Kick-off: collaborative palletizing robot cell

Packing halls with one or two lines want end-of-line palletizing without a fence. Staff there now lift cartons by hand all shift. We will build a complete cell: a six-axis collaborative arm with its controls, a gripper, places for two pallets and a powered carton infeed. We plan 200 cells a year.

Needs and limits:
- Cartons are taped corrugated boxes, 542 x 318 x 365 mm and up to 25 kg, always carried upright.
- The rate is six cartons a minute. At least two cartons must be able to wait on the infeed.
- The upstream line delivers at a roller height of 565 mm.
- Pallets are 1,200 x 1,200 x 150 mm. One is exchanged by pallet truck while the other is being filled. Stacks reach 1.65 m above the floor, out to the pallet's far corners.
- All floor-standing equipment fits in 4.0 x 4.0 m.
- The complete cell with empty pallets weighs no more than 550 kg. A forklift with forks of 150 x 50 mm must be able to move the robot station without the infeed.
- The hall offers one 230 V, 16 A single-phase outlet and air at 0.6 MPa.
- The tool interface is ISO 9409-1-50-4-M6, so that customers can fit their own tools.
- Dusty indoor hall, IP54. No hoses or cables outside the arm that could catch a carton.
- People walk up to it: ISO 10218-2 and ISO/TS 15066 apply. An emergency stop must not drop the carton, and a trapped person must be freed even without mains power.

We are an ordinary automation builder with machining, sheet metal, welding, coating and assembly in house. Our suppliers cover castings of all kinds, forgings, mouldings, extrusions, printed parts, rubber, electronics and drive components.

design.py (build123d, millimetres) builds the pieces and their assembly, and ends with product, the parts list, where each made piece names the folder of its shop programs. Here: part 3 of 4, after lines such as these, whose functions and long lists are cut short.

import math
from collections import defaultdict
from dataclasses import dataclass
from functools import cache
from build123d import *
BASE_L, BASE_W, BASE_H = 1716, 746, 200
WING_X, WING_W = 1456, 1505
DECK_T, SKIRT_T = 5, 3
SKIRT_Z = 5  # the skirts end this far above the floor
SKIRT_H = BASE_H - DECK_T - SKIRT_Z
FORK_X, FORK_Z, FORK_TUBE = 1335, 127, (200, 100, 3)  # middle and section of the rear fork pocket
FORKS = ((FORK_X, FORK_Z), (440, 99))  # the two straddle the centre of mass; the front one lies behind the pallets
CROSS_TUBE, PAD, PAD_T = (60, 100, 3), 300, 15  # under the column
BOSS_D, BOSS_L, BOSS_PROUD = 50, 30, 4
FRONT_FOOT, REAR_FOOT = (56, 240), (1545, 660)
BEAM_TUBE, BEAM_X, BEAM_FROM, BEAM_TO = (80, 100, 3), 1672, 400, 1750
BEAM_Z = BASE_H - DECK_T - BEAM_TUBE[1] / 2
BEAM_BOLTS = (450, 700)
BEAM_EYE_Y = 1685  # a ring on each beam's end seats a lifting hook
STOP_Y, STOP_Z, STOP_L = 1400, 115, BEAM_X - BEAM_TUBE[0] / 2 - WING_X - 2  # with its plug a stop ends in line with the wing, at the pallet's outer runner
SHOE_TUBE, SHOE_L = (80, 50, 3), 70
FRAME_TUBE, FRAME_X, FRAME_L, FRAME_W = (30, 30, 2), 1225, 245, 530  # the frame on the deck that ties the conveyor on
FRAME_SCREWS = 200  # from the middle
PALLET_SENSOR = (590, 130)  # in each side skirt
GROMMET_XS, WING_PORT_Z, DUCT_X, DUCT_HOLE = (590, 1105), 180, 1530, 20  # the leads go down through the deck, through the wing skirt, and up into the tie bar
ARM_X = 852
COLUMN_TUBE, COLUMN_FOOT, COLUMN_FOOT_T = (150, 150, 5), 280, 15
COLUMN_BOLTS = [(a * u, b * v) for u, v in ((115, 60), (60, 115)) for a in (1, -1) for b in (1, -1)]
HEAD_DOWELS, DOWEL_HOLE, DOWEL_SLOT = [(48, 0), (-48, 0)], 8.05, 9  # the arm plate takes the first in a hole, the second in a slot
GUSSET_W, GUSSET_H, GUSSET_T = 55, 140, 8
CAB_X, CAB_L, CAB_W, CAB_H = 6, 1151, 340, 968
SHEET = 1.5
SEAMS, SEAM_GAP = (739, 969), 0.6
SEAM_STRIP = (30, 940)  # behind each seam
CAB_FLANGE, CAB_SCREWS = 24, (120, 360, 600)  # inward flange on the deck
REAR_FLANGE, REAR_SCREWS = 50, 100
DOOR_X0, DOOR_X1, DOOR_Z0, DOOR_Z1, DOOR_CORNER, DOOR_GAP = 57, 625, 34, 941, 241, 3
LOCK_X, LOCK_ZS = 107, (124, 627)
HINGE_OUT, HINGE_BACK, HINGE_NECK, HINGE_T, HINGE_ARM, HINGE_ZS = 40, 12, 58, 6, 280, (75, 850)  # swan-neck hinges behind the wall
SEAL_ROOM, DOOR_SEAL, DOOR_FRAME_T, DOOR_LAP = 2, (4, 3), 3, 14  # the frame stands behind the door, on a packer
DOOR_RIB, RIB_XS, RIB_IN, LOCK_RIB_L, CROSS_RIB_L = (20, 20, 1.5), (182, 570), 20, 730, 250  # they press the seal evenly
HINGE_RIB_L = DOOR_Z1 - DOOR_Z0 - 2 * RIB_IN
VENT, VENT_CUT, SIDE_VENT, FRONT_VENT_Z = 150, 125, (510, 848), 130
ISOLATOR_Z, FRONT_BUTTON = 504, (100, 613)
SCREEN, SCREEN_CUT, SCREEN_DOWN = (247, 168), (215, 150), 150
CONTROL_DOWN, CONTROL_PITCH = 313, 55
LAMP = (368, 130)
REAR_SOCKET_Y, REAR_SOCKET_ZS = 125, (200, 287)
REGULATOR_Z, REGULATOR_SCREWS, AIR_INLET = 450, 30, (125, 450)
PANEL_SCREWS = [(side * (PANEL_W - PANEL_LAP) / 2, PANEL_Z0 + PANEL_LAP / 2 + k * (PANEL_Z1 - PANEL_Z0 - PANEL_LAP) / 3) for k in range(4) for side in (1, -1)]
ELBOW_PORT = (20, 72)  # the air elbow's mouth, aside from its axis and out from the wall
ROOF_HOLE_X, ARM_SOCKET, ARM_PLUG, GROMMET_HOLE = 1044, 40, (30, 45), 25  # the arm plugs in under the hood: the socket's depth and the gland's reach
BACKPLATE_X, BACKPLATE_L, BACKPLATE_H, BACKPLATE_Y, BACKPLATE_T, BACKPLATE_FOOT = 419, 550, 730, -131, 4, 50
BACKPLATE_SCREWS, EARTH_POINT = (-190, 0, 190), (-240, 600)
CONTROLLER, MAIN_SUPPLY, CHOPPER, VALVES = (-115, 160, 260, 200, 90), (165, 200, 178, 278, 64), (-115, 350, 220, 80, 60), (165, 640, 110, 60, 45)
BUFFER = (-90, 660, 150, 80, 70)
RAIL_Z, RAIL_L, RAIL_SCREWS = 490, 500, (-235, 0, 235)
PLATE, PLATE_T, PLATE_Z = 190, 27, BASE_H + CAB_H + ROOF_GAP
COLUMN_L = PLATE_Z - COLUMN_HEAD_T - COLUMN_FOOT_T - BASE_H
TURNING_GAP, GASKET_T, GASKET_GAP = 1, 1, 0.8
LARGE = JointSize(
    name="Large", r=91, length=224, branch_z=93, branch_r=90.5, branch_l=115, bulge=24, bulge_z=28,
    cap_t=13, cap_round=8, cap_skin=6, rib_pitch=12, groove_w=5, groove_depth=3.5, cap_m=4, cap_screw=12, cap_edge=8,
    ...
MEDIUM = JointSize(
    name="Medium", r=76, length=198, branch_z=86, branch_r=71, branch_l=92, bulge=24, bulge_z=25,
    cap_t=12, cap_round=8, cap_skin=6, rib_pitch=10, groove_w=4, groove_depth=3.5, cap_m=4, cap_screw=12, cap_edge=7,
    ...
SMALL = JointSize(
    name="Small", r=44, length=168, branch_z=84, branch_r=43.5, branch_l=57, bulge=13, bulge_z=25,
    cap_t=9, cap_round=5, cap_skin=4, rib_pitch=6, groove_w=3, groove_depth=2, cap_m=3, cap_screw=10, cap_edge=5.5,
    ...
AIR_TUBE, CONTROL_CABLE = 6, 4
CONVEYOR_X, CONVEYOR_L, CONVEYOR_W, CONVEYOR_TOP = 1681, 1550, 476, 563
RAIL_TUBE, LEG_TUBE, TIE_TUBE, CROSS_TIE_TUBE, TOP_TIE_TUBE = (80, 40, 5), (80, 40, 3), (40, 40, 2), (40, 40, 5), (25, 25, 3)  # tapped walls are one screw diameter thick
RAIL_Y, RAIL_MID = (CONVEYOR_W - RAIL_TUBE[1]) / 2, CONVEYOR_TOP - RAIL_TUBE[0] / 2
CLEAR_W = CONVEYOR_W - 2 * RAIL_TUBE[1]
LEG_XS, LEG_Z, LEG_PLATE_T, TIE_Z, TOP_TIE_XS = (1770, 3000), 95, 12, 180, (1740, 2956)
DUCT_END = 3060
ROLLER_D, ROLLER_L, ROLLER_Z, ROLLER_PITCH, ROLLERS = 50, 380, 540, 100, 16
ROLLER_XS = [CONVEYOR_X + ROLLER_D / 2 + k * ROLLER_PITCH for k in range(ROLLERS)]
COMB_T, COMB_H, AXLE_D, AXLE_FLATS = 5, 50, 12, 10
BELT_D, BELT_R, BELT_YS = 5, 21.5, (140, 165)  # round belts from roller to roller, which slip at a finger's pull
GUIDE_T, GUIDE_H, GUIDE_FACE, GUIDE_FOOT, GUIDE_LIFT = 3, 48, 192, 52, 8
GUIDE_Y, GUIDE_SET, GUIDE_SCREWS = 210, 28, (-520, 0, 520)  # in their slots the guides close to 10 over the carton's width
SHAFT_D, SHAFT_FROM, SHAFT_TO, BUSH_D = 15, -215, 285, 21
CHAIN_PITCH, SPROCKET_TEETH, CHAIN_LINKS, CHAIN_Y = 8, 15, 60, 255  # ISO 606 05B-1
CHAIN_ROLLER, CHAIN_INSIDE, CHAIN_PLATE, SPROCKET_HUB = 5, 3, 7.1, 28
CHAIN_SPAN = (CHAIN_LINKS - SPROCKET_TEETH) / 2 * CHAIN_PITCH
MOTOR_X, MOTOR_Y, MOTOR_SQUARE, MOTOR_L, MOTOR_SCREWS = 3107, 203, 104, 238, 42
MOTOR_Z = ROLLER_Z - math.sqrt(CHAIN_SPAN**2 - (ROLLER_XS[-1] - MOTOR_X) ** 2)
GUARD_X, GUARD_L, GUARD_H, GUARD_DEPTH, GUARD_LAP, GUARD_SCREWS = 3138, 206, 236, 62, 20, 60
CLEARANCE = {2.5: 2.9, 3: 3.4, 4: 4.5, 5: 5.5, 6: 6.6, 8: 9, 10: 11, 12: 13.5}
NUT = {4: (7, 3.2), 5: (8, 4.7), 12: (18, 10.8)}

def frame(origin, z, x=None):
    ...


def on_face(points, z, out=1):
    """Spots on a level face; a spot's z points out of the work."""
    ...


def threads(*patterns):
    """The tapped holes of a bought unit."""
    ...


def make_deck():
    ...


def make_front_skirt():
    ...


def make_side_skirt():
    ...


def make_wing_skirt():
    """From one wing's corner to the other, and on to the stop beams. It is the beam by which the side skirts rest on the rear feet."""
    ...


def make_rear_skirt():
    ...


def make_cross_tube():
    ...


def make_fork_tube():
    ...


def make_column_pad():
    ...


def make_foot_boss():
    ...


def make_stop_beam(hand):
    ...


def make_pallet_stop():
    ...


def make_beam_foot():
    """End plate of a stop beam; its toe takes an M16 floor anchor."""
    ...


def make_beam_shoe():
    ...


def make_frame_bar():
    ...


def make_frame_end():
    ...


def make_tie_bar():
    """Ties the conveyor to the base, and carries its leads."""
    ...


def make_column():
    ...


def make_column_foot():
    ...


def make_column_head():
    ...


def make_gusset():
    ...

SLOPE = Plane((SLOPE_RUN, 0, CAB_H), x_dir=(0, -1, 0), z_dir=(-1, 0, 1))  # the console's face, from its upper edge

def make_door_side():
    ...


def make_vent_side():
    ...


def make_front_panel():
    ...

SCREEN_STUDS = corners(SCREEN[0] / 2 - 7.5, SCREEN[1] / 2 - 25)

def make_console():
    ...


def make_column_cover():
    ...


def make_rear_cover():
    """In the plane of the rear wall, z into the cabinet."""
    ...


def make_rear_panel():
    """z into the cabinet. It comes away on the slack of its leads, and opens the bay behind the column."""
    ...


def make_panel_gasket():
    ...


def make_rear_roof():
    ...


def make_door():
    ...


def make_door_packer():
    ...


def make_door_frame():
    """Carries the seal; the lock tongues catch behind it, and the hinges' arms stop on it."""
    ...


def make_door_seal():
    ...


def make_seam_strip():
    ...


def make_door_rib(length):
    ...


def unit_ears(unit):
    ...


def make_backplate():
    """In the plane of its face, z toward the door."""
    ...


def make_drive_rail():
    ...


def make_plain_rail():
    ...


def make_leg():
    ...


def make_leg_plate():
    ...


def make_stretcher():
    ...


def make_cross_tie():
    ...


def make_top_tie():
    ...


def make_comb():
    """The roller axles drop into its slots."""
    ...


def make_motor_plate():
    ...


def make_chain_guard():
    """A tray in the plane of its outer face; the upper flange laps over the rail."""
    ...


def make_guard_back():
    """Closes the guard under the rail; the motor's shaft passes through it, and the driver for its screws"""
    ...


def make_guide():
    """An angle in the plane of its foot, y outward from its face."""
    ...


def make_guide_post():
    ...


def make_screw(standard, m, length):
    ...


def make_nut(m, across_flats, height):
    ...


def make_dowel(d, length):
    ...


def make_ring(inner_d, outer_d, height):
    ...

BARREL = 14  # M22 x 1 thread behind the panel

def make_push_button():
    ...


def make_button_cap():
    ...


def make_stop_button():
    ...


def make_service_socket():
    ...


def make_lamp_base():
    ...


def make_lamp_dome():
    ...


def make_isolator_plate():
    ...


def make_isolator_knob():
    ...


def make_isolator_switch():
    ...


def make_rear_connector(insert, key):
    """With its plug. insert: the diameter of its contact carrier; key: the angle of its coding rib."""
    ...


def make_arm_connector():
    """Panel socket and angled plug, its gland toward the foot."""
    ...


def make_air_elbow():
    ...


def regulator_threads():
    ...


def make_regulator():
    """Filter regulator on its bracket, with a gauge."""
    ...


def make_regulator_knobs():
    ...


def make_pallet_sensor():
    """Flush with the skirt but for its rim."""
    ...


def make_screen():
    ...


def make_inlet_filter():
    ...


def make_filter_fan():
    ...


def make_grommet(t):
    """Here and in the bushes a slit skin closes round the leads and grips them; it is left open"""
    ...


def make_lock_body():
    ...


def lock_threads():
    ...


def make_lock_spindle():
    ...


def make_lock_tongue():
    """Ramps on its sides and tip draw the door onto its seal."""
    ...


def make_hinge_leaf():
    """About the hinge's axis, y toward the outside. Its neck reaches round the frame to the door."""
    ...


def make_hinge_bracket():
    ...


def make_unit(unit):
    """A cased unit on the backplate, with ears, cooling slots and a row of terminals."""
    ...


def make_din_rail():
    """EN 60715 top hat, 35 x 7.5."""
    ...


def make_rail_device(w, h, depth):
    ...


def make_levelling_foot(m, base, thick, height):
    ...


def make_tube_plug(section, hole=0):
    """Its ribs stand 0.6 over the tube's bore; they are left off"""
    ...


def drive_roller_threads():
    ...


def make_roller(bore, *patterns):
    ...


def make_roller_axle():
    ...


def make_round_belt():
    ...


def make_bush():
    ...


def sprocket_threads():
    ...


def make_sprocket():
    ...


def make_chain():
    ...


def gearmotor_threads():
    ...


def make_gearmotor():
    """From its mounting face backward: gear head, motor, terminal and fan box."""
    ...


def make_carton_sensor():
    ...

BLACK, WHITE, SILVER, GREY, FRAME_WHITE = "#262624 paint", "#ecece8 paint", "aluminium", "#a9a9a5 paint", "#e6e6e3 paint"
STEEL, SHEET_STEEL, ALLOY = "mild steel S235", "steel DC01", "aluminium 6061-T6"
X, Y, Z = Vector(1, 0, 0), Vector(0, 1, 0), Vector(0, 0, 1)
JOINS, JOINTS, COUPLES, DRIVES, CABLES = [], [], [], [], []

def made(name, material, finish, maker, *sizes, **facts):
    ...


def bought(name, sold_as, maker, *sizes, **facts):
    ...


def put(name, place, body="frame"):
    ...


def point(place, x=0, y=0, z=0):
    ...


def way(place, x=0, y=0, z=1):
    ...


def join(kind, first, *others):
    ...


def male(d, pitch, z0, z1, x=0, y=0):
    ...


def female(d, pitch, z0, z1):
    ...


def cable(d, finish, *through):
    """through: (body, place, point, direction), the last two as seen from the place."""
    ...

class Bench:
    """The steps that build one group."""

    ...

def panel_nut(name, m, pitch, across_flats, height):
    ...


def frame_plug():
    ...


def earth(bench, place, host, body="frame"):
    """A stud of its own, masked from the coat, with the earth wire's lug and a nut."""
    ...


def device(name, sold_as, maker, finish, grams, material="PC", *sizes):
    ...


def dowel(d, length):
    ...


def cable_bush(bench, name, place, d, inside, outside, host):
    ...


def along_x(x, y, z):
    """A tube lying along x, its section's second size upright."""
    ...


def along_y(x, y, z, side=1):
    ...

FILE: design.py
def level(foot, nut_m, x, y, under, bench):
    """A levelling foot in the thread above it, and its lock nut."""
    unit = Bench(f"foot {x} {y}")
    copy = unit.fit(put(foot, Pos(x, y, 0)))
    unit.fit(put(bought(f"Nut M{nut_m}", f"ISO4032 M{nut_m}", make_nut, nut_m, *NUT[nut_m]), Pos(x, y, under - NUT[nut_m][1])), Z, 60)
    bench.fit(unit, -Z, 60)
    return copy

def build_base(cell):
    under = BASE_H - DECK_T
    deck = cell.fit(put(made("Deck", STEEL, BLACK, make_deck), Pos(0, 0, under)))
    pad = cell.weld(made("Column pad", STEEL, BLACK, make_column_pad), Pos(ARM_X, 0, under - PAD_T), -Z, deck)
    boss = made("Foot boss", STEEL, BLACK, make_foot_boss)
    feet = [(x, side * y) for x, y in (FRONT_FOOT, REAR_FOOT) for side in (1, -1)]
    for x, y in feet:
        cell.weld(boss, Pos(x, y, BASE_H + BOSS_PROUD - BOSS_L), -Z, deck)
    tubes = [cell.weld(made("Cross tube", STEEL, BLACK, make_cross_tube), along_y(ARM_X + side * (PAD + CROSS_TUBE[0]) / 2, 0, under - CROSS_TUBE[1] / 2), -Z, deck, pad) for side in (1, -1)]
    skirts = [cell.weld(made("Side skirt", STEEL, BLACK, make_side_skirt), frame((0, y, SKIRT_Z), -Y, X), side * Y, deck, *tubes) for side, y in ((1, BASE_W / 2), (-1, SKIRT_T - BASE_W / 2))]
    for x, z in FORKS:
        cell.weld(made("Fork tube", STEEL, BLACK, make_fork_tube), along_y(x, 0, z), -Z, *skirts, travel=200)
    cell.weld(made("Front skirt", STEEL, BLACK, make_front_skirt), frame((0, 0, SKIRT_Z), X, Y), -X, deck, *skirts)
    cell.weld(made("Wing skirt", STEEL, BLACK, make_wing_skirt), frame((WING_X, 0, SKIRT_Z + SKIRT_H / 2), X, Y), -Z, deck, *skirts, travel=200)
    rear = BEAM_X + BEAM_TUBE[0] / 2
    cell.weld(made("Rear skirt", STEEL, BLACK, make_rear_skirt), frame((rear, 0, SKIRT_Z), X, Y), X, deck)
    foot = bought("Base foot", "levelling foot M16 x 180 with hexagon socket, base 80, 1000 kg", make_levelling_foot, 16, 80, 16, under - 2, material="steel", finish="zinc steel", grams=620, threads=[male(16, 2, 30, under - 2)])
    # all four feet are turned and locked from above
    lock = bought("Foot lock", "hollow lock screw M16 x 10", make_screw, "ISO4026", 16, 10, material="steel", finish="blackened steel", grams=12, threads=[male(16, 2, 0, -10)])
    for x, y in feet:
        cell.fit(put(foot, Pos(x, y, 0)), -Z, 60)
        cell.fit(put(lock, Pos(x, y, under + 8)), Z, 20)
    for side in (1, -1):
        beam = Bench(f"stop beam {side}")
        tube = beam.fit(put(made("Left stop beam" if side > 0 else "Right stop beam", STEEL, GREY, make_stop_beam, -side), frame((BEAM_X, side * (BEAM_FROM + BEAM_TO) / 2, BEAM_Z), side * Y, X)))
        beam.weld_nuts(10, [frame((rear - BEAM_TUBE[2], side * y, BEAM_Z), -X) for y in BEAM_BOLTS], tube, 90)
        stop = beam.weld(made("Pallet stop", STEEL, GREY, make_pallet_stop), along_x(rear - BEAM_TUBE[0] - STOP_L / 2, side * STOP_Y, STOP_Z), -X, tube)
        beam.weld(bought("Beam ring", "washer DIN 9021 17 x 50 x 3", make_ring, 17, 50, 3, material="mild steel S235", finish=GREY, grams=41), Pos(BEAM_X, side * BEAM_EYE_Y, BEAM_Z + BEAM_TUBE[1] / 2), Z, tube)
        plate = beam.weld(made("Beam foot", STEEL, GREY, make_beam_foot), along_y(BEAM_X, side * BEAM_TO, 0, side), side * Y, tube)
        beam.weld(made("Beam shoe", STEEL, GREY, make_beam_shoe), Pos(BEAM_X, side * (BEAM_TO - SHOE_TUBE[1] / 2), 10 + SHOE_L / 2), -side * Y, plate)
        join("press", beam.fit(put(frame_plug(), frame((rear - BEAM_TUBE[0] - STOP_L, side * STOP_Y, STOP_Z), -X, Y)), -X, 20), stop)
        cell.fit(beam, side * Y, 400)
        cell.screw(10, 16, Pos(), [frame((rear + SKIRT_T, side * y, BEAM_Z), X) for y in BEAM_BOLTS])
        sensor = device("Pallet sensor", "photoelectric pallet sensor M22, 24 V, PNP", make_pallet_sensor, "black plastic", 60)
        at = frame((PALLET_SENSOR[0], side * BASE_W / 2, PALLET_SENSOR[1]), side * Y)
        cell.fit(put(sensor, at), side * Y)  # it screws into the skirt from outside
        cable(4, "black rubber", ("frame", at, (0, 0, -45), (0, 0, -1)), ("frame", Pos(GROMMET_XS[0], side * 4, 0), (0, 0, under - 10), (0, 0, 1)), ("frame", Pos(GROMMET_XS[0], side * 4, 0), (0, 0, BASE_H + 20), (0, 0, 1)),
              ("frame", BACKPLATE, (20 + side * 5, CONTROLLER[1] - 66, 120), (-1, 0, -1)), ("frame", BACKPLATE, (-35 + side * 5, CONTROLLER[1] - 66, CONTROLLER[4] + 10), (0, 0, -1)))
    earth(cell, DECK_STUD, deck)
    grommet = bought("Deck grommet", "rubber grommet 25 x 5", make_grommet, DECK_T, material="rubber NBR", finish="black rubber", grams=5)
    join("snap", deck, *cell.fit([put(grommet, Pos(x, 0, BASE_H)) for x in GROMMET_XS], Z, 20))

    column = Bench("column")
    foot = column.fit(put(made("Column foot", STEEL, BLACK, make_column_foot), Pos(ARM_X, 0, BASE_H)))
    top = BASE_H + COLUMN_FOOT_T
    tube = column.weld(made("Column", STEEL, BLACK, make_column), Pos(ARM_X, 0, top + COLUMN_L / 2), Z, foot)
    head = column.weld(made("Column head", STEEL, BLACK, make_column_head), Pos(ARM_X, 0, top + COLUMN_L), Z, tube)
    for k in range(4):
        column.weld(made("Gusset", STEEL, BLACK, make_gusset), Pos(ARM_X, 0, top) * Rot(0, 0, 90 * k) * frame((COLUMN_TUBE[0] / 2, GUSSET_T / 2, 0), -Y, X), Z, foot, tube)
    join("press", head, *column.fit([put(dowel(8, 20), Pos(ARM_X + x, y, PLATE_Z - 10)) for x, y in HEAD_DOWELS], Z, 20))
    cell.fit(column, Z)
    cell.screw(12, 35, Pos(ARM_X, 0, 0), on_face(COLUMN_BOLTS, top))


CABINET = Pos(CAB_X, 0, BASE_H)
BACKPLATE = CABINET * frame((BACKPLATE_X, BACKPLATE_Y, 0), Y, -X)
REAR_WALL = CABINET * frame((CAB_L + GASKET_GAP + SHEET, 0, 0), X, Y)  # the rear panel's face
SLOPE_AT = CABINET * SLOPE.location
FRONT_AT = CABINET * frame((0, 0, 0), -X, -Y)
DECK_STUD, AT_LUG = CABINET * Pos(300, 70, 0), Pos(6.5, 0, 1.6) * Rot(180, 0, 0)  # earth studs
WALL_STUD, DOOR_STUD = (CABINET * frame((x, CAB_W / 2 - SHEET, 640), -Y, X) for x in (690, 520))
PANEL_STUD, ARM_SOCKET_AT = REAR_WALL * Pos(100, 600, -SHEET) * Rot(180, 0, 0), CABINET * Pos(ROOF_HOLE_X, 0, CAB_H)
# On the rail: name, what it is sold as, finish, grams, width, height, depth, and each one's place along the rail
RAIL_DEVICES = {"Control breaker": ("circuit breaker C6, live and neutral, 230 V", "white plastic", 120, (18, 82, 74), [230]),
                "Breaker": ("circuit breaker 2-pole C16, 230 V", "white plastic", 220, (36, 82, 74), [200]),
                "Control supply": ("power supply 230 V to 24 V 10 A, rail mounted", "aluminium", 900, (60, 125, 114), [140]),
                "Arm breaker": ("circuit breaker C32, 60 V DC", "white plastic", 120, (18, 82, 74), [96]),
                "Contactor": ("contactor 80 A 48 V DC, coil 24 V, mirror contact", "grey plastic", 450, (45, 90, 95), [60, 12]),
                "Safety relay": ("two-channel safety relay 24 V, manual reset, 2 instant and 3 delayed contacts, 0.5 s", "yellow plastic", 320, (45, 100, 112), [-35]),
                "Conveyor contactor": ("slim contactor 2-pole 230 V 6 A AC-3, coil 24 V, mirror contact", "grey plastic", 150, (22.5, 90, 70), [-70.5, -94.5]),
                "Motor starter": ("solid state motor starter 230 V 4 A with overload trip, control 24 V", "black plastic", 200, (22.5, 100, 105), [-118.5]),
                "Terminals": ("terminal block row 12 x 10 mm2 with earth terminals, rail mounted", "grey plastic", 260, (90, 66, 48), [-176]),
                "Auxiliary supply": ("DC converter 24 V to 48 V 1.5 A, short-circuit proof, rail mounted", "grey plastic", 200, (26, 90, 100), [-235])}


def build_electrics(cell):
    panel = Bench("backplate")
    panel.fit(put(made("Backplate", "galvanised steel DX51D", "zinc steel", make_backplate), BACKPLATE))
    for name, sold_as, unit, finish, grams in (("Controller", "robot controller, industrial PC with CAN FD master and safe inputs and outputs, 24 V 60 W", CONTROLLER, "#3a3d42 paint", 3800),
                                               ("Drive supply", "enclosed power supply with fan and remote on, 230 V to 48 V 62 A, 3000 W, shuts down after 5 s of overload", MAIN_SUPPLY, "aluminium", 4000),
                                               ("Brake chopper", "shunt regulator 54 V with braking resistor 300 W and thermal cut-out", CHOPPER, "aluminium", 1300),
                                               ("Valve block", "solenoid valve 3/2 G1/4, 24 V 2 W, open without current, with pressure switch", VALVES, "#c8ccd2 paint", 450),
                                               ("Buffer unit", "uninterruptible supply 24 V 10 A with its own lead battery 1.2 Ah and fuse", BUFFER, "#3a3d42 paint", 1600)):
        panel.fit(put(bought(name, sold_as, make_unit, unit, material="aluminium", finish=finish, grams=grams), BACKPLATE * Pos(unit[0], unit[1], 0)), Y)
        panel.screw(4, 6, BACKPLATE * Pos(unit[0], unit[1], 0), on_face(unit_ears(unit), 2))
    rail = panel.fit(put(bought("Mounting rail", "DIN rail 35 x 7.5, 500 long", make_din_rail, material="steel", finish="zinc steel", grams=160), BACKPLATE * Pos(0, RAIL_Z, 0)), Y)
    panel.screw(4, 5, BACKPLATE, on_face([(x, RAIL_Z) for x in RAIL_SCREWS], 1))
    lug = bought("Earth lug", "ring lug M4 with serrated lock washer, for the earth wire", make_ring, CLEARANCE[4], 10, 1.5, material="brass", finish="nickel", grams=1)
    panel.fit(put(lug, BACKPLATE * Pos(*EARTH_POINT, 0)), Y, 10)
    panel.screw(4, 6, BACKPLATE, on_face([EARTH_POINT], 1.5))
    for name, (sold_as, finish, grams, sizes, xs) in RAIL_DEVICES.items():
        bought(name, sold_as, make_rail_device, *sizes, material="PA6 V0", finish=finish, grams=grams)
        join("snap", rail, *panel.fit([put(name, BACKPLATE * Pos(x, RAIL_Z, 0)) for x in xs], Y, 30))
    cell.fit(panel, Z)
    cell.screw(5, 10, CABINET, on_face([(BACKPLATE_X + x, BACKPLATE_Y + BACKPLATE_FOOT - 18) for x in BACKPLATE_SCREWS], BACKPLATE_T))


def build_cabinet(cell):
    shell, half = Bench("cabinet"), CAB_W / 2
    outside = CABINET * frame((0, half, 0), -Y, X)  # the door side's outer face, z inward
    left = shell.fit(put(made("Door side", SHEET_STEEL, WHITE, make_door_side), outside))
    packer = shell.weld(made("Door packer", SHEET_STEEL, WHITE, make_door_packer), outside * Pos(0, 0, SHEET), -Y, left)
    stop = shell.weld(made("Door frame", STEEL, WHITE, make_door_frame), outside * Pos(0, 0, SHEET + SEAL_ROOM), -Y, packer)
    earth(shell, WALL_STUD, left)
    leaf, behind, middle = Bench("door"), half - SHEET - DOOR_RIB[1] / 2, (DOOR_Z0 + DOOR_Z1) / 2
    door = leaf.fit(put(made("Door", SHEET_STEEL, WHITE, make_door), outside, "door"))
    leaf.weld(made("Lock rib", STEEL, WHITE, make_door_rib, LOCK_RIB_L), CABINET * Pos(RIB_XS[0], behind, DOOR_Z0 + RIB_IN + LOCK_RIB_L / 2), -Y, door, body="door")
    rib = leaf.weld(made("Hinge rib", STEEL, WHITE, make_door_rib, HINGE_RIB_L), CABINET * Pos(RIB_XS[1], behind, middle), -Y, door, body="door")
    for end in (1, -1):
        at = CABINET * along_x(RIB_XS[1] - (DOOR_RIB[0] + CROSS_RIB_L) / 2, behind, middle + end * (HINGE_RIB_L - DOOR_RIB[0]) / 2)
        leaf.weld(made("Cross rib", STEEL, WHITE, make_door_rib, CROSS_RIB_L), at, -Y, door, rib, body="door")
    earth(leaf, DOOR_STUD, door, "door")
    shell.fit(leaf, Y)
    axis = CABINET * Pos(DOOR_X1 + HINGE_OUT, half - HINGE_BACK, 0)
    for z in HINGE_ZS:
        halves = [put(bought(name, "weld-on swan-neck cabinet hinge, 65 long, pin 8", maker, material="mild steel S235", finish=WHITE, grams=grams), axis * Pos(0, 0, z), body)
                  for name, maker, body, grams in (("Hinge leaf", make_hinge_leaf, "door", 400), ("Hinge bracket", make_hinge_bracket, "frame", 60))]
        shell.fit(halves, -Y)
        join("weld", halves[0], door, rib)
        join("weld", halves[1], left)
    seal = bought("Door seal", "self-adhesive soft foam strip 4 x 3, 2800 long", make_door_seal, material="foam", finish="#1d1d1d rubber", grams=10)
    seal = shell.fit(put(seal, outside * Pos(0, 0, SHEET + (SEAL_ROOM - DOOR_SEAL[1]) / 2)), in_place="wound")  # laid on from the roll after coating, with the door open
    join("glue", seal, stop)
    locks = {}
    for k, z in enumerate(LOCK_ZS, 1):
        at, body, sold_as = CABINET * frame((LOCK_X, half, z), Y, -X), f"lock {k}", "quarter-turn cabinet lock M22, double-bit, with friction ring"
        unit = [put(device("Lock body", sold_as, make_lock_body, "black plastic", 35, "zinc"), at, "door"),
                put(bought("Lock spindle", sold_as, make_lock_spindle, material="zinc", finish="chrome", grams=10, threads=threads(lock_threads())), at, body)]
        shell.fit(unit, Y, 30)
        shell.drive_in(panel_nut("Panel nut", 22, 1, 27, 3), [at * Pos(0, 0, -SHEET) * Rot(180, 0, 0)], 20, "door")
        shell.fit(put(bought("Lock tongue", "cranked tongue 50 with bevelled edges, for a quarter-turn lock", make_lock_tongue, material="steel", finish="zinc steel", grams=25), at, body), -Y, 20)
        shell.screw(5, 10, at, on_face([(0, 0)], -BARREL - 3.2, -1), body)
        JOINTS.append({"name": body, "type": "hinge", "on": "door", "moves": body, "at": point(at), "axis": [0, 1, 0], "range": [0, 90], "holds_by": unit})
        locks[body] = 90
    u, v = HINGE_OUT + DOOR_LAP, HINGE_BACK - SHEET - SEAL_ROOM - DOOR_FRAME_T  # the frame's corner, which the arms meet
    opening = round(HINGE_ARM - math.degrees(math.atan2(v, -u) + math.asin(HINGE_T / 2 / math.hypot(u, v))), 1)
    JOINTS.insert(0, {"name": "door", "type": "hinge", "on": "frame", "moves": "door", "at": point(axis), "axis": [0, 0, -1], "range": [0, opening], "after": locks})
    stops = [{"joint": "door", "at": 0, "between": [door, seal]}, {"joint": "door", "at": opening, "between": [halves[0], stop]}]

    strip, strip_z = made("Seam strip", SHEET_STEEL, WHITE, make_seam_strip), (CAB_H - SEAM_STRIP[1]) / 2
    console = shell.weld(made("Console", SHEET_STEEL, WHITE, make_console), CABINET, Z, left)
    right = shell.weld(made("Vent side", SHEET_STEEL, WHITE, make_vent_side), CABINET * frame((0, SHEET - half, 0), -Y, X), -Y, console)
    shell.weld(made("Front panel", SHEET_STEEL, WHITE, make_front_panel), CABINET, -Z, console, left, right)
    roof = shell.weld(made("Rear roof", SHEET_STEEL, WHITE, make_rear_roof), CABINET * Pos(SEAMS[0], 0, CAB_H - SHEET), Z, console)
    laps = []
    for side, y, wall in ((1, half, left), (-1, SHEET - half, right)):
        lap = shell.weld(strip, CABINET * frame((SEAMS[0], y - side * SHEET, strip_z), -Y, X), X, wall, travel=450)
        cover = shell.weld(made("Column cover", SHEET_STEEL, WHITE, make_column_cover), CABINET * frame((SEAMS[0], y, 0), -Y, X), side * Y, roof, lap)
        laps.append(shell.weld(strip, CABINET * frame((SEAMS[1], y - side * SHEET, strip_z), -Y, X), X, cover, travel=220))
    wall = CABINET * frame((CAB_L, 0, 0), -X, -Y)
    rear = shell.weld(made("Rear cover", SHEET_STEEL, WHITE, make_rear_cover), wall, X, roof, *laps, travel=200)
    shell.weld_nuts(5, [wall * spot for spot in on_face(PANEL_SCREWS, SHEET)], rear)

    screen = SLOPE_AT * Pos(0, -SCREEN_DOWN, 0)
    studs = [male(4, 0.7, 0, -8, x, y) for x, y in SCREEN_STUDS]
    shell.fit(put(bought("Touch screen", "panel touch screen 9 inch, 24 V 12 W, stud mounted", make_screen, material="PC", finish="#2b2b2a plastic", grams=1300, threads=studs), screen), way(screen))
    shell.nut(4, screen, on_face(SCREEN_STUDS, -SHEET, -1))
    controls = [SLOPE_AT * Pos(k * CONTROL_PITCH, -CONTROL_DOWN, 0) for k in range(-2, 3)]
    shell.mount(device("Service socket", "panel USB socket 22 mm", make_service_socket, "black plastic", 25), controls[0])
    for k, at in enumerate(controls[1:4] + [FRONT_AT * Pos(side * FRONT_BUTTON[0], FRONT_BUTTON[1], 0) for side in (1, -1)]):
        sold_as, unit = "panel push button 22 mm, momentary, flush, 24 V 5 A", Bench(f"button {k}")
        unit.fit([put(device("Push button", sold_as, make_push_button, "#55565a paint", 30, "stainless steel 304"), at),
                  put(bought("Button cap", sold_as, make_button_cap, material="PC", finish="white plastic", grams=2), at)])
        shell.fit(unit, way(at))
        shell.drive_in("Panel nut", [at * Pos(0, 0, -SHEET) * Rot(180, 0, 0)], 40, "frame")
    shell.mount(device("Stop button", "emergency stop button 22 mm, twist release, 2 NC, 24 V 6 A", make_stop_button, "#d3141c plastic", 60), controls[4])
    at, sold_as = FRONT_AT * Pos(0, ISOLATOR_Z, 0), "rotary isolator 230 V 32 A, 2-pole, plate 64 x 64, single-hole mount"
    knob = bought("Isolator knob", sold_as, make_isolator_knob, material="PC", finish="#d3141c plastic", grams=30)
    unit = shell.fit([put(device("Isolator plate", sold_as, make_isolator_plate, "#e3c21c plastic", 40), at), put(knob, at, "isolator")], -X)
    JOINTS.append({"name": "isolator", "type": "hinge", "on": "frame", "moves": "isolator", "at": point(at), "axis": way(at), "range": [0, 90], "holds_by": unit})
    shell.fit(put(bought("Isolator switch", "switch body 230 V 32 A, 2-pole, shrouded terminals", make_isolator_switch, material="PA6 V0", finish="grey plastic", grams=180, threads=[female(22, 1, 0, -BARREL)]), at * Pos(0, 0, -SHEET)), X, 30)
    lamps = [CABINET * Pos(LAMP[0], side * LAMP[1], CAB_H) for side in (1, -1)]
    for at in lamps:
        sold_as = "three-colour signal lamp with buzzer, 46 mm, 24 V 2 W"
        shell.fit([put(device("Lamp base", sold_as, make_lamp_base, "black plastic", 50), at), put(bought("Lamp dome", sold_as, make_lamp_dome, material="PC", finish="#e9e9e6 plastic", grams=20), at)], Z)
        shell.drive_in("Panel nut", [at * Pos(0, 0, -SHEET) * Rot(180, 0, 0)], 40, "frame")
    inlet = bought("Inlet filter", "louvred inlet filter 150 x 150, IP54", make_inlet_filter, material="ABS V0", finish="#deddd2 plastic", grams=160)
    join("snap", shell.fit(put(inlet, FRONT_AT * Pos(0, FRONT_VENT_Z, 0)), -X), "Front panel-1")
    fan, fan_at = bought("Filter fan", "filter fan 150 x 150, 24 V 5 W, 65 m3/h, IP54", make_filter_fan, material="ABS V0", finish="#b4b4b0 plastic", grams=480), CABINET * frame((SIDE_VENT[0], -half, SIDE_VENT[1]), -Y, X)
    join("snap", shell.fit(put(fan, fan_at), -Y), right)
    socket = bought("Arm connector", "keyed hybrid connector M40 with angled plug: 2 contacts 60 A, earth, 6 signal contacts, air for tube 6", make_arm_connector,
                    material="aluminium", finish="nickel", grams=380, threads=[male(ARM_SOCKET, 1.5, 0, -BARREL)])
    shell.mount(socket, ARM_SOCKET_AT, nut=panel_nut("Arm connector nut", ARM_SOCKET, 1.5, 46, 5))
    cell.fit(shell, Z, CAB_H + 50)
    cell.screw(5, 8, CABINET, on_face([(x, side * (half - CAB_FLANGE + 9)) for x in CAB_SCREWS for side in (1, -1)] + [(CAB_L + REAR_FLANGE - 18, side * REAR_SCREWS) for side in (1, -1)], SHEET))
    return stops, wire_cabinet(screen, controls, lamps, fan_at, build_rear_panel(cell, wall))


def build_rear_panel(cell, wall):
    """Gives the places of its connectors. No plug of the four mates with another's socket."""
    panel = Bench("rear panel")
    earth(panel, PANEL_STUD, panel.fit(put(made("Rear panel", SHEET_STEEL, WHITE, make_rear_panel), wall * Pos(0, 0, -GASKET_GAP - SHEET))))
    sockets = [REAR_WALL * Pos(side * REAR_SOCKET_Y, z, 0) for z in REAR_SOCKET_ZS for side in (1, -1)]
    for at, (name, sold_as, insert, key) in zip(sockets, (("Rear connector", "mains inlet 22 mm with plug, 2 poles and earth, 250 V 16 A", 18, 0),
                                                          ("Scanner connector", "shielded connector 22 mm with plug, 8 poles, A-coded, 30 V 2 A", 12, 90),
                                                          ("Network connector", "shielded Ethernet connector 22 mm with plug, 8 poles, X-coded", 12, 180),
                                                          ("Signal connector", "connector 22 mm with plug, 12 poles, 30 V 1.5 A", 15, 270))):
        panel.mount(device(name, sold_as, make_rear_connector, "nickel", 70, "zinc", insert, key), at)
    panel.mount(device("Air elbow", "bulkhead push-in elbow M22, tube 8", make_air_elbow, "nickel", 60, "brass"), REAR_WALL * Pos(-AIR_INLET[0], AIR_INLET[1], 0) * Rot(0, 0, 180))
    at, sold_as = REAR_WALL * Pos(0, REGULATOR_Z, 0), "air filter regulator G1/4 with gauge and bracket, 0.5 to 0.7 MPa"
    panel.fit([put(bought("Filter regulator", sold_as, make_regulator, material="aluminium", finish="aluminium", grams=520, threads=threads(regulator_threads())), at),
               put(bought("Regulator knobs", sold_as, make_regulator_knobs, material="acetal (POM)", finish="#1f3fae plastic", grams=60), at)], X)
    panel.screw(5, 10, at, regulator_threads().spots, lift=SHEET)
    cell.fit(put(made("Panel gasket", "rubber NBR", "#d5d5d2 rubber", make_panel_gasket), wall * Pos(0, 0, -(GASKET_T + GASKET_GAP) / 2)), X, 20)
    cell.fit(panel, X)
    cell.screw(5, 10, REAR_WALL, on_face(PANEL_SCREWS, 0))
    return sockets


def wire_cabinet(screen, controls, lamps, fan, sockets):
    """Every lead runs in front of the backplate from terminal to terminal"""
    def on_rail(name, end, shift=0, k=0):
        *_, (_, h, depth), xs = RAIL_DEVICES[name]
        return (xs[k] + shift, RAIL_Z + end * (h / 4 + 11.25), 0.7 * depth)

    def on_unit(unit, shift):
        return (unit[0] + shift, unit[1] - 0.33 * unit[3], unit[4] + 10)

    def lead(d, finish, start, end, *between, out=165):
        """start: a terminal on the backplate, or the back of a device in the cabinet's wall."""
        first = [("frame", start[0], (0, 0, -start[1]), (0, 0, -1))] if isinstance(start[0], Location) else [("frame", BACKPLATE, start, (0, 0, 1))]
        here = between[-1][0] if between else point(BACKPLATE.inverse() * first[0][1], *first[0][2])
        run = (end[0] - here[0], end[1] - here[1], 0)
        reach = min(45 / math.hypot(*run[:2]), 0.5)
        turn = [(end[0] - reach * run[0], end[1] - reach * run[1], out)]
        if not isinstance(start[0], Location) and reach < 0.4:
            turn.insert(0, (start[0] + reach * run[0], start[1] + reach * run[1], out))
        cable(d, finish, *first, *[("frame", BACKPLATE, *p) for p in between], *[("frame", BACKPLATE, p, run) for p in turn], ("frame", BACKPLATE, end, (0, 0, -1)))

    def past_column(z, side):
        return [((-560, z, 132 + side * 105), (1, 0, 0)), ((-330, z, 132 + side * 105), (1, 0, 0))]

    isolator = FRONT_AT * Pos(0, ISOLATOR_Z, 0)
    lead(9, "black rubber", (sockets[0], 22), on_rail("Terminals", -1, -30), *past_column(200, 1))  # mains in
    lead(8, "black rubber", (isolator * Pos(-12, 0, 0), SHEET + 62), on_rail("Terminals", -1, -8), out=200)
    lead(8, "black rubber", (isolator * Pos(12, 0, 0), SHEET + 62), on_rail("Breaker", 1), out=150)
    lead(8, "black rubber", on_rail("Breaker", -1, 5), on_unit(MAIN_SUPPLY, 45))
    lead(5, "black rubber", on_rail("Breaker", -1, -10), on_rail("Control breaker", -1), out=90)  # a small breaker guards control supply and conveyor
    lead(5, "black rubber", on_rail("Control breaker", 1), on_rail("Control supply", -1, 15), out=140)
    lead(5, "black rubber", on_rail("Control supply", -1, 5), on_rail("Conveyor contactor", -1, 5), out=140)  # 230 V through both its contactors to the conveyor's starter
    lead(4, "black rubber", on_rail("Conveyor contactor", 1, 5), on_rail("Conveyor contactor", 1, 5, 1), out=61)
    lead(4, "black rubber", on_rail("Conveyor contactor", -1, 5, 1), on_rail("Motor starter", -1, -5), out=88)
    lead(10, "red rubber", on_unit(MAIN_SUPPLY, -30), on_rail("Arm breaker", -1))  # 48 V through the arm's breaker and both contactors to the chopper's bus terminals
    lead(7, "red rubber", on_rail("Arm breaker", 1), on_rail("Contactor", 1, -16), out=105)
    lead(7, "red rubber", on_rail("Contactor", -1, 16), on_rail("Contactor", -1, 0, 1), out=105)
    lead(10, "red rubber", on_rail("Contactor", 1, 0, 1), on_unit(CHOPPER, 50))
    lead(5, "blue rubber", on_rail("Control supply", 1, -15), on_unit(BUFFER, 45), out=150)  # 24 V through the buffer
    lead(5, "blue rubber", on_unit(BUFFER, 0), on_unit(CONTROLLER, 40), out=180)
    lead(4, "blue rubber", on_unit(BUFFER, 25), on_rail("Safety relay", 1, 5), out=135)
    lead(4, "blue rubber", on_unit(BUFFER, -40), on_rail("Auxiliary supply", 1), out=135)
    for k in range(2):  # coils and mirror contacts: the arm's on a delayed contact, the conveyor's on an instant one
        lead(4, "blue rubber", on_rail("Safety relay", 1 - 2 * k, -5), on_rail("Contactor", 1 - 2 * k, -5, k), out=110 - 15 * k)
        lead(3, "blue rubber", on_rail("Safety relay", 1 - 2 * k, -16), on_rail("Conveyor contactor", 1 - 2 * k, -5, k), out=100)
    lead(4, "orange rubber", on_rail("Auxiliary supply", -1), on_rail("Terminals", -1, 12), out=110)  # 48 V for the boards' logic, and by two delayed contacts for their gates and the brakes
    lead(5, "orange rubber", on_rail("Terminals", -1, 36), on_rail("Safety relay", -1, 5), out=125)
    lead(4, "orange rubber", (controls[3], 30), on_rail("Terminals", 1, 14), out=203)  # while it is held, this button feeds the brakes alone
    lead(4, "grey rubber", on_rail("Safety relay", -1, 16), on_unit(CONTROLLER, 20), out=150)
    lead(4, "grey rubber", on_rail("Motor starter", -1, 5), on_unit(CONTROLLER, 5), out=140)
    lead(4, "grey rubber", on_rail("Terminals", -1, 25), on_unit(CONTROLLER, -10), out=140)  # the fieldbus joins the arm's control cable
    lead(3, "grey rubber", on_unit(MAIN_SUPPLY, -55), on_unit(CONTROLLER, 86), out=135)  # remote on
    lead(4, "grey rubber", on_unit(VALVES, -25), on_unit(CONTROLLER, 55), out=210)
    lead(5, "yellow rubber", (controls[4], 45), on_rail("Safety relay", 1, 16), out=175)
    lead(6, "grey rubber", (screen, 34), on_unit(CONTROLLER, -25), out=225)
    for k, at in enumerate(controls[:3] + [FRONT_AT * Pos(side * FRONT_BUTTON[0], FRONT_BUTTON[1], 0) for side in (1, -1)] + lamps):
        clear = [((290, FRONT_BUTTON[1] - 30, 191 + 6 * k), (-1, -0.6, 0))] * (k in (3, 4))
        lead(4, "grey rubber", (at, 30), on_unit(CONTROLLER, -42 - 6 * k), *clear, out=191 + 6 * k)
    lead(4, "blue rubber", (fan, 45.5), on_rail("Control supply", 1, 15))
    lead(5, "grey rubber", (sockets[2], 22), on_unit(CONTROLLER, 76), *past_column(287, 1), out=190)
    for k, shift in ((1, -87), (3, 66)):
        z = REAR_SOCKET_ZS[k > 1]
        lead(5, "grey rubber", (sockets[k], 22), on_unit(CONTROLLER, shift), ((-560, z, 27), (1, 0, 0)), ((-345, z, 27), (1, 0, 0)), ((-285, z, 110), (0.3, 0, 1)), out=150)
    lead(3, "green rubber", (EARTH_POINT[0] + 5, EARTH_POINT[1], 1), on_rail("Terminals", 1, -28), out=70)  # protective earth: backplate, deck, rear panel, shell, and on to the door
    lead(3, "green rubber", (DECK_STUD * AT_LUG, 0), on_rail("Terminals", 1, -16), out=215)
    lead(3, "green rubber", (PANEL_STUD * AT_LUG, 0), on_rail("Terminals", 1, -38), *past_column(600, 1), out=190)
    lead(3, "green rubber", (WALL_STUD * AT_LUG, 0), on_rail("Terminals", 1, -4), out=120)
    cable(3, "green rubber", ("frame", WALL_STUD * AT_LUG, (0, 0, 0), (0, 0, -1)), ("frame", WALL_STUD, (-40, -150, 70), (-1, 0, 0)), ("door", DOOR_STUD * AT_LUG, (0, 0, 0), (0, 0, 1)))
    cable(8, "blue rubber", *[("frame", REAR_WALL, (x, REGULATOR_Z, out), (-1, 0, 0)) for x, out in ((-55, 40), (ELBOW_PORT[0] - AIR_INLET[0], ELBOW_PORT[1]))])  # regulator to elbow
    lead(8, "blue rubber", (REAR_WALL * Pos(-AIR_INLET[0], AIR_INLET[1], 0), 24), on_unit(VALVES, 25), ((-560, AIR_INLET[1], 32), (1, 0, 0)), ((-345, AIR_INLET[1], 32), (1, 0, 0)), ((-285, 540, 130), (0.5, 0.5, 1)), out=170)
    for d, finish, start, z, spot in ((10, "black rubber", on_unit(CHOPPER, -50), 560, (0, 8)), (CONTROL_CABLE, "grey rubber", on_rail("Terminals", 1, 30), 660, (-9, 0)), (AIR_TUBE, "blue rubber", on_unit(VALVES, 0), 740, (0, -8))):
        cable(d, finish, ("frame", BACKPLATE, start, (0, 0, 1)), ("frame", BACKPLATE, (start[0] - 60, start[1] + 60, 240), (-1, 0.6, 0)), ("frame", BACKPLATE, (-330, z, 240), (-1, 0, 0)),
              ("frame", BACKPLATE, (-530, z, 240), (-1, 0, 0)), *[("frame", ARM_SOCKET_AT, (*spot, -depth), (0, 0, 1)) for depth in (70, ARM_PLUG[0])])
    deck = Pos(GROMMET_XS[1], 0, BASE_H)
    return [(d, finish, y, [("frame", BACKPLATE, start, (0, 0, 1)), ("frame", BACKPLATE, (start[0] - 70, (start[1] + z) / 2, 250), (-1, (z - start[1]) / 150, 0)), ("frame", BACKPLATE, (-330, z, 255), (-1, 0, 0)),
                            ("frame", BACKPLATE, (-560, z, 255), (-1, 0, 0)), ("frame", deck, (0, y, 40), (0, 0, -1)), ("frame", deck, (0, y, -10), (0, 0, -1))])
            for d, finish, start, z, y in ((7, "black rubber", on_rail("Motor starter", 1), 400, 4), (4, "grey rubber", on_unit(CONTROLLER, -84), 250, -4))]

def build_conveyor(cell, feeds):
    belt, middle = Bench("conveyor"), CONVEYOR_X + CONVEYOR_L / 2
    rails, legs = {}, {}
    for side, name, maker in ((1, "Drive rail", make_drive_rail), (-1, "Plain rail", make_plain_rail)):
        half = Bench(f"conveyor side {side}")
        rails[side] = half.fit(put(made(name, STEEL, FRAME_WHITE, maker), frame((middle, side * RAIL_Y, RAIL_MID), X, Z)))
        legs[side] = [half.weld(made("Leg", STEEL, FRAME_WHITE, make_leg), Pos(x, side * RAIL_Y, (LEG_Z + CONVEYOR_TOP - RAIL_TUBE[0]) / 2), -Z, rails[side]) for x in LEG_XS]
        for x, leg in zip(LEG_XS, legs[side]):
            half.weld(made("Leg plate", STEEL, FRAME_WHITE, make_leg_plate), Pos(x, side * RAIL_Y, LEG_Z - LEG_PLATE_T), -Z, leg)
        half.weld(made("Stretcher", STEEL, FRAME_WHITE, make_stretcher), along_x(sum(LEG_XS) / 2, side * RAIL_Y, TIE_Z), side * Y, *legs[side])
        comb = half.weld(made("Comb", STEEL, FRAME_WHITE, make_comb), frame((CONVEYOR_X, side * CLEAR_W / 2 + (side < 0) * COMB_T, CONVEYOR_TOP), -Y, X), -side * Y, rails[side])
        if side > 0:
            half.weld(made("Motor plate", STEEL, FRAME_WHITE, make_motor_plate), frame((MOTOR_X, MOTOR_Y + COMB_T, MOTOR_Z), -Y, X), -Z, rails[side])
            half.weld(made("Guard back", SHEET_STEEL, FRAME_WHITE, make_guard_back), frame((GUARD_X, CONVEYOR_W / 2 - 1.5 * RAIL_TUBE[2], MOTOR_Z), -Y, X), Y, rails[side])
        belt.fit(half, None if side > 0 else -Y)
        rails[side] = (rails[side], comb)
    for k, x in enumerate(LEG_XS):
        belt.weld(made("Cross tie", STEEL, FRAME_WHITE, make_cross_tie), along_y(x, 0, TIE_Z), -Z, legs[1][k], legs[-1][k], travel=150)
    tie_top = CONVEYOR_TOP - RAIL_TUBE[0] + 4 + TOP_TIE_TUBE[1]
    for x in TOP_TIE_XS:
        belt.weld(made("Top tie", STEEL, FRAME_WHITE, make_top_tie), along_y(x, 0, tie_top - TOP_TIE_TUBE[1] / 2), -Z, rails[1][0], rails[-1][0])
    stud = frame((LEG_XS[1], -CLEAR_W / 2, MOTOR_Z + 30), Y, X)
    earth(belt, stud, legs[-1][1])
    foot = bought("Conveyor foot", "levelling foot M12 x 90, base 70, 500 kg", make_levelling_foot, 12, 70, 28, 118, material="steel", finish="zinc steel", grams=420, threads=[male(12, 1.75, 38, 118)])
    for side in (1, -1):
        for x in LEG_XS:
            level(foot, 12, x, side * RAIL_Y, LEG_Z - LEG_PLATE_T, belt)
        for end in (1, -1):
            plug = bought("Rail plug", "ribbed tube plug 80 x 40", make_tube_plug, RAIL_TUBE, material="LDPE", finish="#d5d5d2 plastic", grams=14)
            join("press", belt.fit(put(plug, frame((middle + end * CONVEYOR_L / 2, side * RAIL_Y, RAIL_MID), end * X, Z)), end * X, 20), rails[side][0])
        bush = bought("Flanged bush", "sintered bronze flanged bush 15 x 21 x 15", make_bush, material="sintered bronze", finish="bronze", grams=22)
        join("press", belt.fit(put(bush, frame((ROLLER_XS[-1], side * (CLEAR_W / 2 - COMB_T - 2.7), ROLLER_Z), side * Y)), -side * Y, 20), rails[side][1])
    eye = Pos(TOP_TIE_XS[0], 0, tie_top)
    belt.fit(put(bought("Carton sensor", "photoelectric carton sensor 24 V, PNP", make_carton_sensor, material="PBT-GF30", finish="black plastic", grams=15), eye), Z)
    belt.screw(3, 22, eye, on_face([(0, 12), (0, -12)], 18))

    tubes = []
    for k, x in enumerate(ROLLER_XS):
        at, body = along_y(x, 0, ROLLER_Z), f"roller {k + 1}"
        JOINTS.append({"name": body, "type": "hinge", "on": "frame", "moves": body, "at": point(at), "axis": [0, -1, 0]})
        if k < ROLLERS - 1:
            sold_as = "conveyor roller 50 x 380 with two belt grooves, ball bearings and axle 12"
            axle = put(bought("Roller axle", sold_as, make_roller_axle, material="steel", finish="zinc steel", grams=350), at)
            tubes.append(put(bought("Roller", sold_as, make_roller, AXLE_D + 0.1, material="steel", finish="#2a2a28 paint", grams=780), at, body))
            belt.fit([axle, tubes[-1]], Z)
            join("rests", axle, rails[1][1], rails[-1][1])
    driver = bought("Drive roller", "conveyor drive roller 50 x 380 with two belt grooves, hubs bored 15", make_roller, SHAFT_D + 0.02, drive_roller_threads(), material="steel", finish="#2a2a28 paint", grams=950, threads=threads(drive_roller_threads()))
    tubes.append(belt.fit(put(driver, at, body), Z))
    shaft = bought("Drive shaft", "ground shaft 15 h6 x 500, soft for set screws", make_dowel, SHAFT_D, SHAFT_TO - SHAFT_FROM, material="steel C45", finish="ground steel", grams=690)
    belt.fit(put(shaft, at * Pos(0, 0, SHAFT_FROM), body), Y, 520)
    belt.screw(6, 12, at, drive_roller_threads().spots, body, "ISO4026", lift=12 - (ROLLER_D - SHAFT_D) / 2)
    for k in range(ROLLERS - 1)[::-1]:
        loop = put(bought("Round belt", "round drive belt 5 mm, endless, 310 long", make_round_belt, material="TPU", finish="black rubber", grams=8), along_y(ROLLER_XS[k] + ROLLER_PITCH / 2, BELT_YS[k % 2], ROLLER_Z))
        belt.fit(loop, in_place="wound")  # stretched over each roller as it drops into the combs
        COUPLES.append({"follows": f"roller {k + 1}", "drive": f"roller {k + 2}", "between": [tubes[k], tubes[k + 1]], "belt": loop})
    motor, sold_as = along_y(MOTOR_X, MOTOR_Y, MOTOR_Z), "geared motor 230 V 120 W, 12.5 to 1, 108 rpm, 8 N m, flange 104"
    unit = [put(bought("Gearmotor", sold_as, make_gearmotor, material="aluminium", finish=BLACK, grams=5200, threads=threads(gearmotor_threads())), motor),
            put(bought("Gearmotor shaft", sold_as, make_dowel, SHAFT_D, 103, material="steel", finish="steel", grams=140), motor * Pos(0, 0, -26), "conveyor drive")]
    belt.fit(unit, -Y, 90)
    belt.screw(6, 16, motor, gearmotor_threads().spots, lift=COMB_T)
    cable(3, "green rubber", ("frame", stud * AT_LUG, (0, 0, 0), (0, 0, -1)), ("frame", motor, (0, 15, -MOTOR_L), (0, 0, 1)))
    run = Vector(ROLLER_XS[-1] - MOTOR_X, 0, ROLLER_Z - MOTOR_Z)
    loop = frame(Vector(MOTOR_X, CHAIN_Y, MOTOR_Z) + run / 2, Y, run)
    sprocket, wheels = bought("Sprocket", "sprocket 05B-1, 15 teeth, bore 15, set screw M6", make_sprocket, material="steel C45", finish="blackened steel", grams=80, threads=threads(sprocket_threads())), []
    for turn, carrier in ((0, "conveyor drive"), (180, body)):
        at = loop * Rot(0, 0, turn) * Pos(-CHAIN_SPAN / 2, 0, 0)
        wheels.append(belt.fit(put(sprocket, at, carrier), Y))
        belt.screw(6, 8, at, sprocket_threads().spots, carrier, "ISO4026", lift=8 - (SPROCKET_HUB - SHAFT_D) / 2)
    chain = belt.fit(put(bought("Chain", f"roller chain 05B-1, simplex, {CHAIN_LINKS} pitches", make_chain, material="steel", finish="steel", grams=90), loop), in_place="wound")
    JOINTS.append({"name": "conveyor", "type": "hinge", "on": "frame", "moves": "conveyor drive", "at": point(motor), "axis": [0, -1, 0]})
    COUPLES.insert(0, {"follows": body, "drive": "conveyor", "between": wheels[::-1], "belt": chain})
    DRIVES.append({"joint": "conveyor", "by": unit, "rated": 8, "peak": 12, "speed": 648})
    belt.fit(put(made("Chain guard", SHEET_STEEL, FRAME_WHITE, make_chain_guard), frame((GUARD_X, CONVEYOR_W / 2 + GUARD_DEPTH, CONVEYOR_TOP + SHEET - GUARD_H / 2), -Y, X)), Y, 100)
    belt.screw(5, 8, Pos(GUARD_X, RAIL_Y + 9, 0), on_face([(GUARD_SCREWS, 0), (-GUARD_SCREWS, 0)], CONVEYOR_TOP + SHEET))
    for side in (1, -1):
        posts = [(middle + x, side * GUIDE_Y) for x in GUIDE_SCREWS]
        belt.fit([put(made("Guide post", ALLOY, SILVER, make_guide_post), Pos(x, y, CONVEYOR_TOP)) for x, y in posts], Z)
        belt.fit(put(made("Guide", STEEL, "#a6e29a paint", make_guide), frame((middle, side * GUIDE_FACE, CONVEYOR_TOP + GUIDE_LIFT), Z, side * X)), Z)
        belt.screw(5, 16, Pos(), on_face(posts, CONVEYOR_TOP + GUIDE_LIFT + GUIDE_T))

    tie, top = Bench("deck frame"), BASE_H + FRAME_TUBE[1] / 2
    ends = [put(made("Frame end", STEEL, FRAME_WHITE, make_frame_end), along_x(FRAME_X + FRAME_L / 2, side * (FRAME_W - FRAME_TUBE[0]) / 2, top)) for side in (1, -1)]
    tie.fit(ends[0])
    xs = (FRAME_X + FRAME_TUBE[0] / 2, FRAME_X + FRAME_L - FRAME_TUBE[0] / 2)
    bars = [tie.weld(made("Frame bar", STEEL, FRAME_WHITE, make_frame_bar), along_y(x, 0, top), -Y, ends[0]) for x in xs]
    join("weld", tie.fit(ends[1], -Y), *bars)
    bar = tie.weld(made("Tie bar", STEEL, FRAME_WHITE, make_tie_bar), along_x((FRAME_X + FRAME_L + DUCT_END) / 2, 0, top), X, bars[1])
    for side, host in zip((1, -1), ends):
        for end in (1, -1):
            at = frame((FRAME_X + (1 + end) * FRAME_L / 2, side * (FRAME_W - FRAME_TUBE[0]) / 2, top), end * X, Z)
            join("press", tie.fit(put(frame_plug(), at), end * X, 20), host)
    join("press", tie.fit(put(bought("Lead plug", "ribbed tube plug 30 x 30 with cord grip", make_tube_plug, FRAME_TUBE, 8, material="LDPE", finish="#d5d5d2 plastic", grams=4), along_x(DUCT_END, 0, top)), X, 20), bar)
    cable_bush(tie, "Sensor bush", frame((LEG_XS[0] - 30, -FRAME_TUBE[0] / 2, top), -Y), 16, 3, 2, bar)
    cell.fit(tie, X, 600)
    for at, host in ((frame((DUCT_X, 0, BASE_H - DECK_T), -Z), "Deck-1"), (frame((WING_X + SKIRT_T, 0, WING_PORT_Z), X), "Wing skirt-1")):
        cable_bush(cell, "Duct bush", at, DUCT_HOLE, 8, 2, host)
    cell.screw(5, 8, Pos(), on_face([(x, side * FRAME_SCREWS) for x in xs for side in (1, -1)], BASE_H + FRAME_TUBE[2]), travel=50)
    cell.fit(belt, X, DUCT_END - CONVEYOR_X + 50)
    cell.screw(5, 8, Pos(), on_face([(x, 0) for x in LEG_XS], BASE_H + FRAME_TUBE[2]), travel=50)

    # the leads of motor and sensor run under the deck, inside the tie bar and up a leg
    under, beside = BASE_H - DECK_T - 9, -CLEAR_W / 2 + 3
    to_motor = [((LEG_XS[1], 7.5, top), (1, 0, 0)), ((DUCT_END - 8, 0, top), (1, 0, 0)), ((DUCT_END + 4, 0, top), (1, 0, 0)), ((DUCT_END + 30, -30, top - 4), (0, -1, 0)), ((LEG_XS[1] + 15, beside + 50, BASE_H + 6), (0, -1, 0)),
                ((LEG_XS[1] + 15, beside + 2, BASE_H + 55), (0, 0, 1)), ((LEG_XS[1] + 15, beside + 2, MOTOR_Z - 70), (0, 0, 1))]
    to_sensor = [((LEG_XS[0] - 48, -3, top), (1, 0, 0)), ((LEG_XS[0] - 30, -25, top - 2), (0, -1, 0)), ((LEG_XS[0] - 10, beside + 30, BASE_H + 4), (0, -1, 0)),
                 ((LEG_XS[0], beside, BASE_H + 40), (0, 0, 1)), ((LEG_XS[0], beside, tie_top - 70), (0, 0, 1)), ((TOP_TIE_XS[0] + 32, -70, tie_top - 8), (0, 1, 0))]
    for (d, finish, y, feed), onward, end in zip(feeds, (to_motor, to_sensor), ((motor, (0, 0, -MOTOR_L), (0, 0, 1)), (eye, (7, 0, 7), (-1, 0, 0)))):
        run = [((GROMMET_XS[1] + 60, y, under - 20), (1, 0, 0)), ((FORK_X - 100, y, under), (1, 0, 0)), ((FORK_X + 100, y, under), (1, 0, 0)), ((DUCT_X - 45, y, under - 12), (1, 0, 0)),
               ((DUCT_X, y, BASE_H - 1), (1, 0, 2)), ((DUCT_X + 45, 1.8 * y, top + 3), (1, 0, 0)), *onward]
        cable(d, finish, *feed, *[("frame", Pos(), *p) for p in run], ("frame", *end))


# Per size: the reducer, its rated and peak torque and the grams of its three parts; the motor and the grams of stack, windings and rotor; the brake and its grams.
# Reducers and brakes are slim units made for joint modules, and the rotors are bored to order
RATINGS = {LARGE: ("hollow strain wave reducer 170 x 93, on a high-torque cup set 50", 688, 1534, (5900, 1700, 800),
                   "115 x 35, 48 V, 6 N m at 2200 rpm, 2700 rpm at half load, 1400 W, 35 A", (730, 420, 950), "8 N m, 110 x 17, 48 V 10 W", 890),
           MEDIUM: ("hollow strain wave reducer 141 x 72, on a high-torque cup set 40", 382, 841, (3000, 950, 550),
                    "85 x 32, 48 V, 3.3 N m, 2200 rpm, 760 W, 20 A", (400, 220, 360), "4 N m, 86 x 14, 48 V 8 W", 410),
           SMALL: ("hollow strain wave reducer 81 x 46, on a high-torque cup set 20", 52, 120, (570, 210, 115),
                   "50 x 22, 48 V, 0.6 N m, 5400 rpm, 340 W, 8 A", (110, 55, 55), "0.7 N m, 56 x 14, 48 V 5 W", 170)}
EFFICIENCY, OVERLOAD = {LARGE: 0.75, MEDIUM: 0.75, SMALL: 0.7}, 2.1  # of the gearing; a motor's torque and current for two seconds, over the rated ones
MOTOR_TORQUE = {LARGE: 6, MEDIUM: 3.3, SMALL: 0.6}
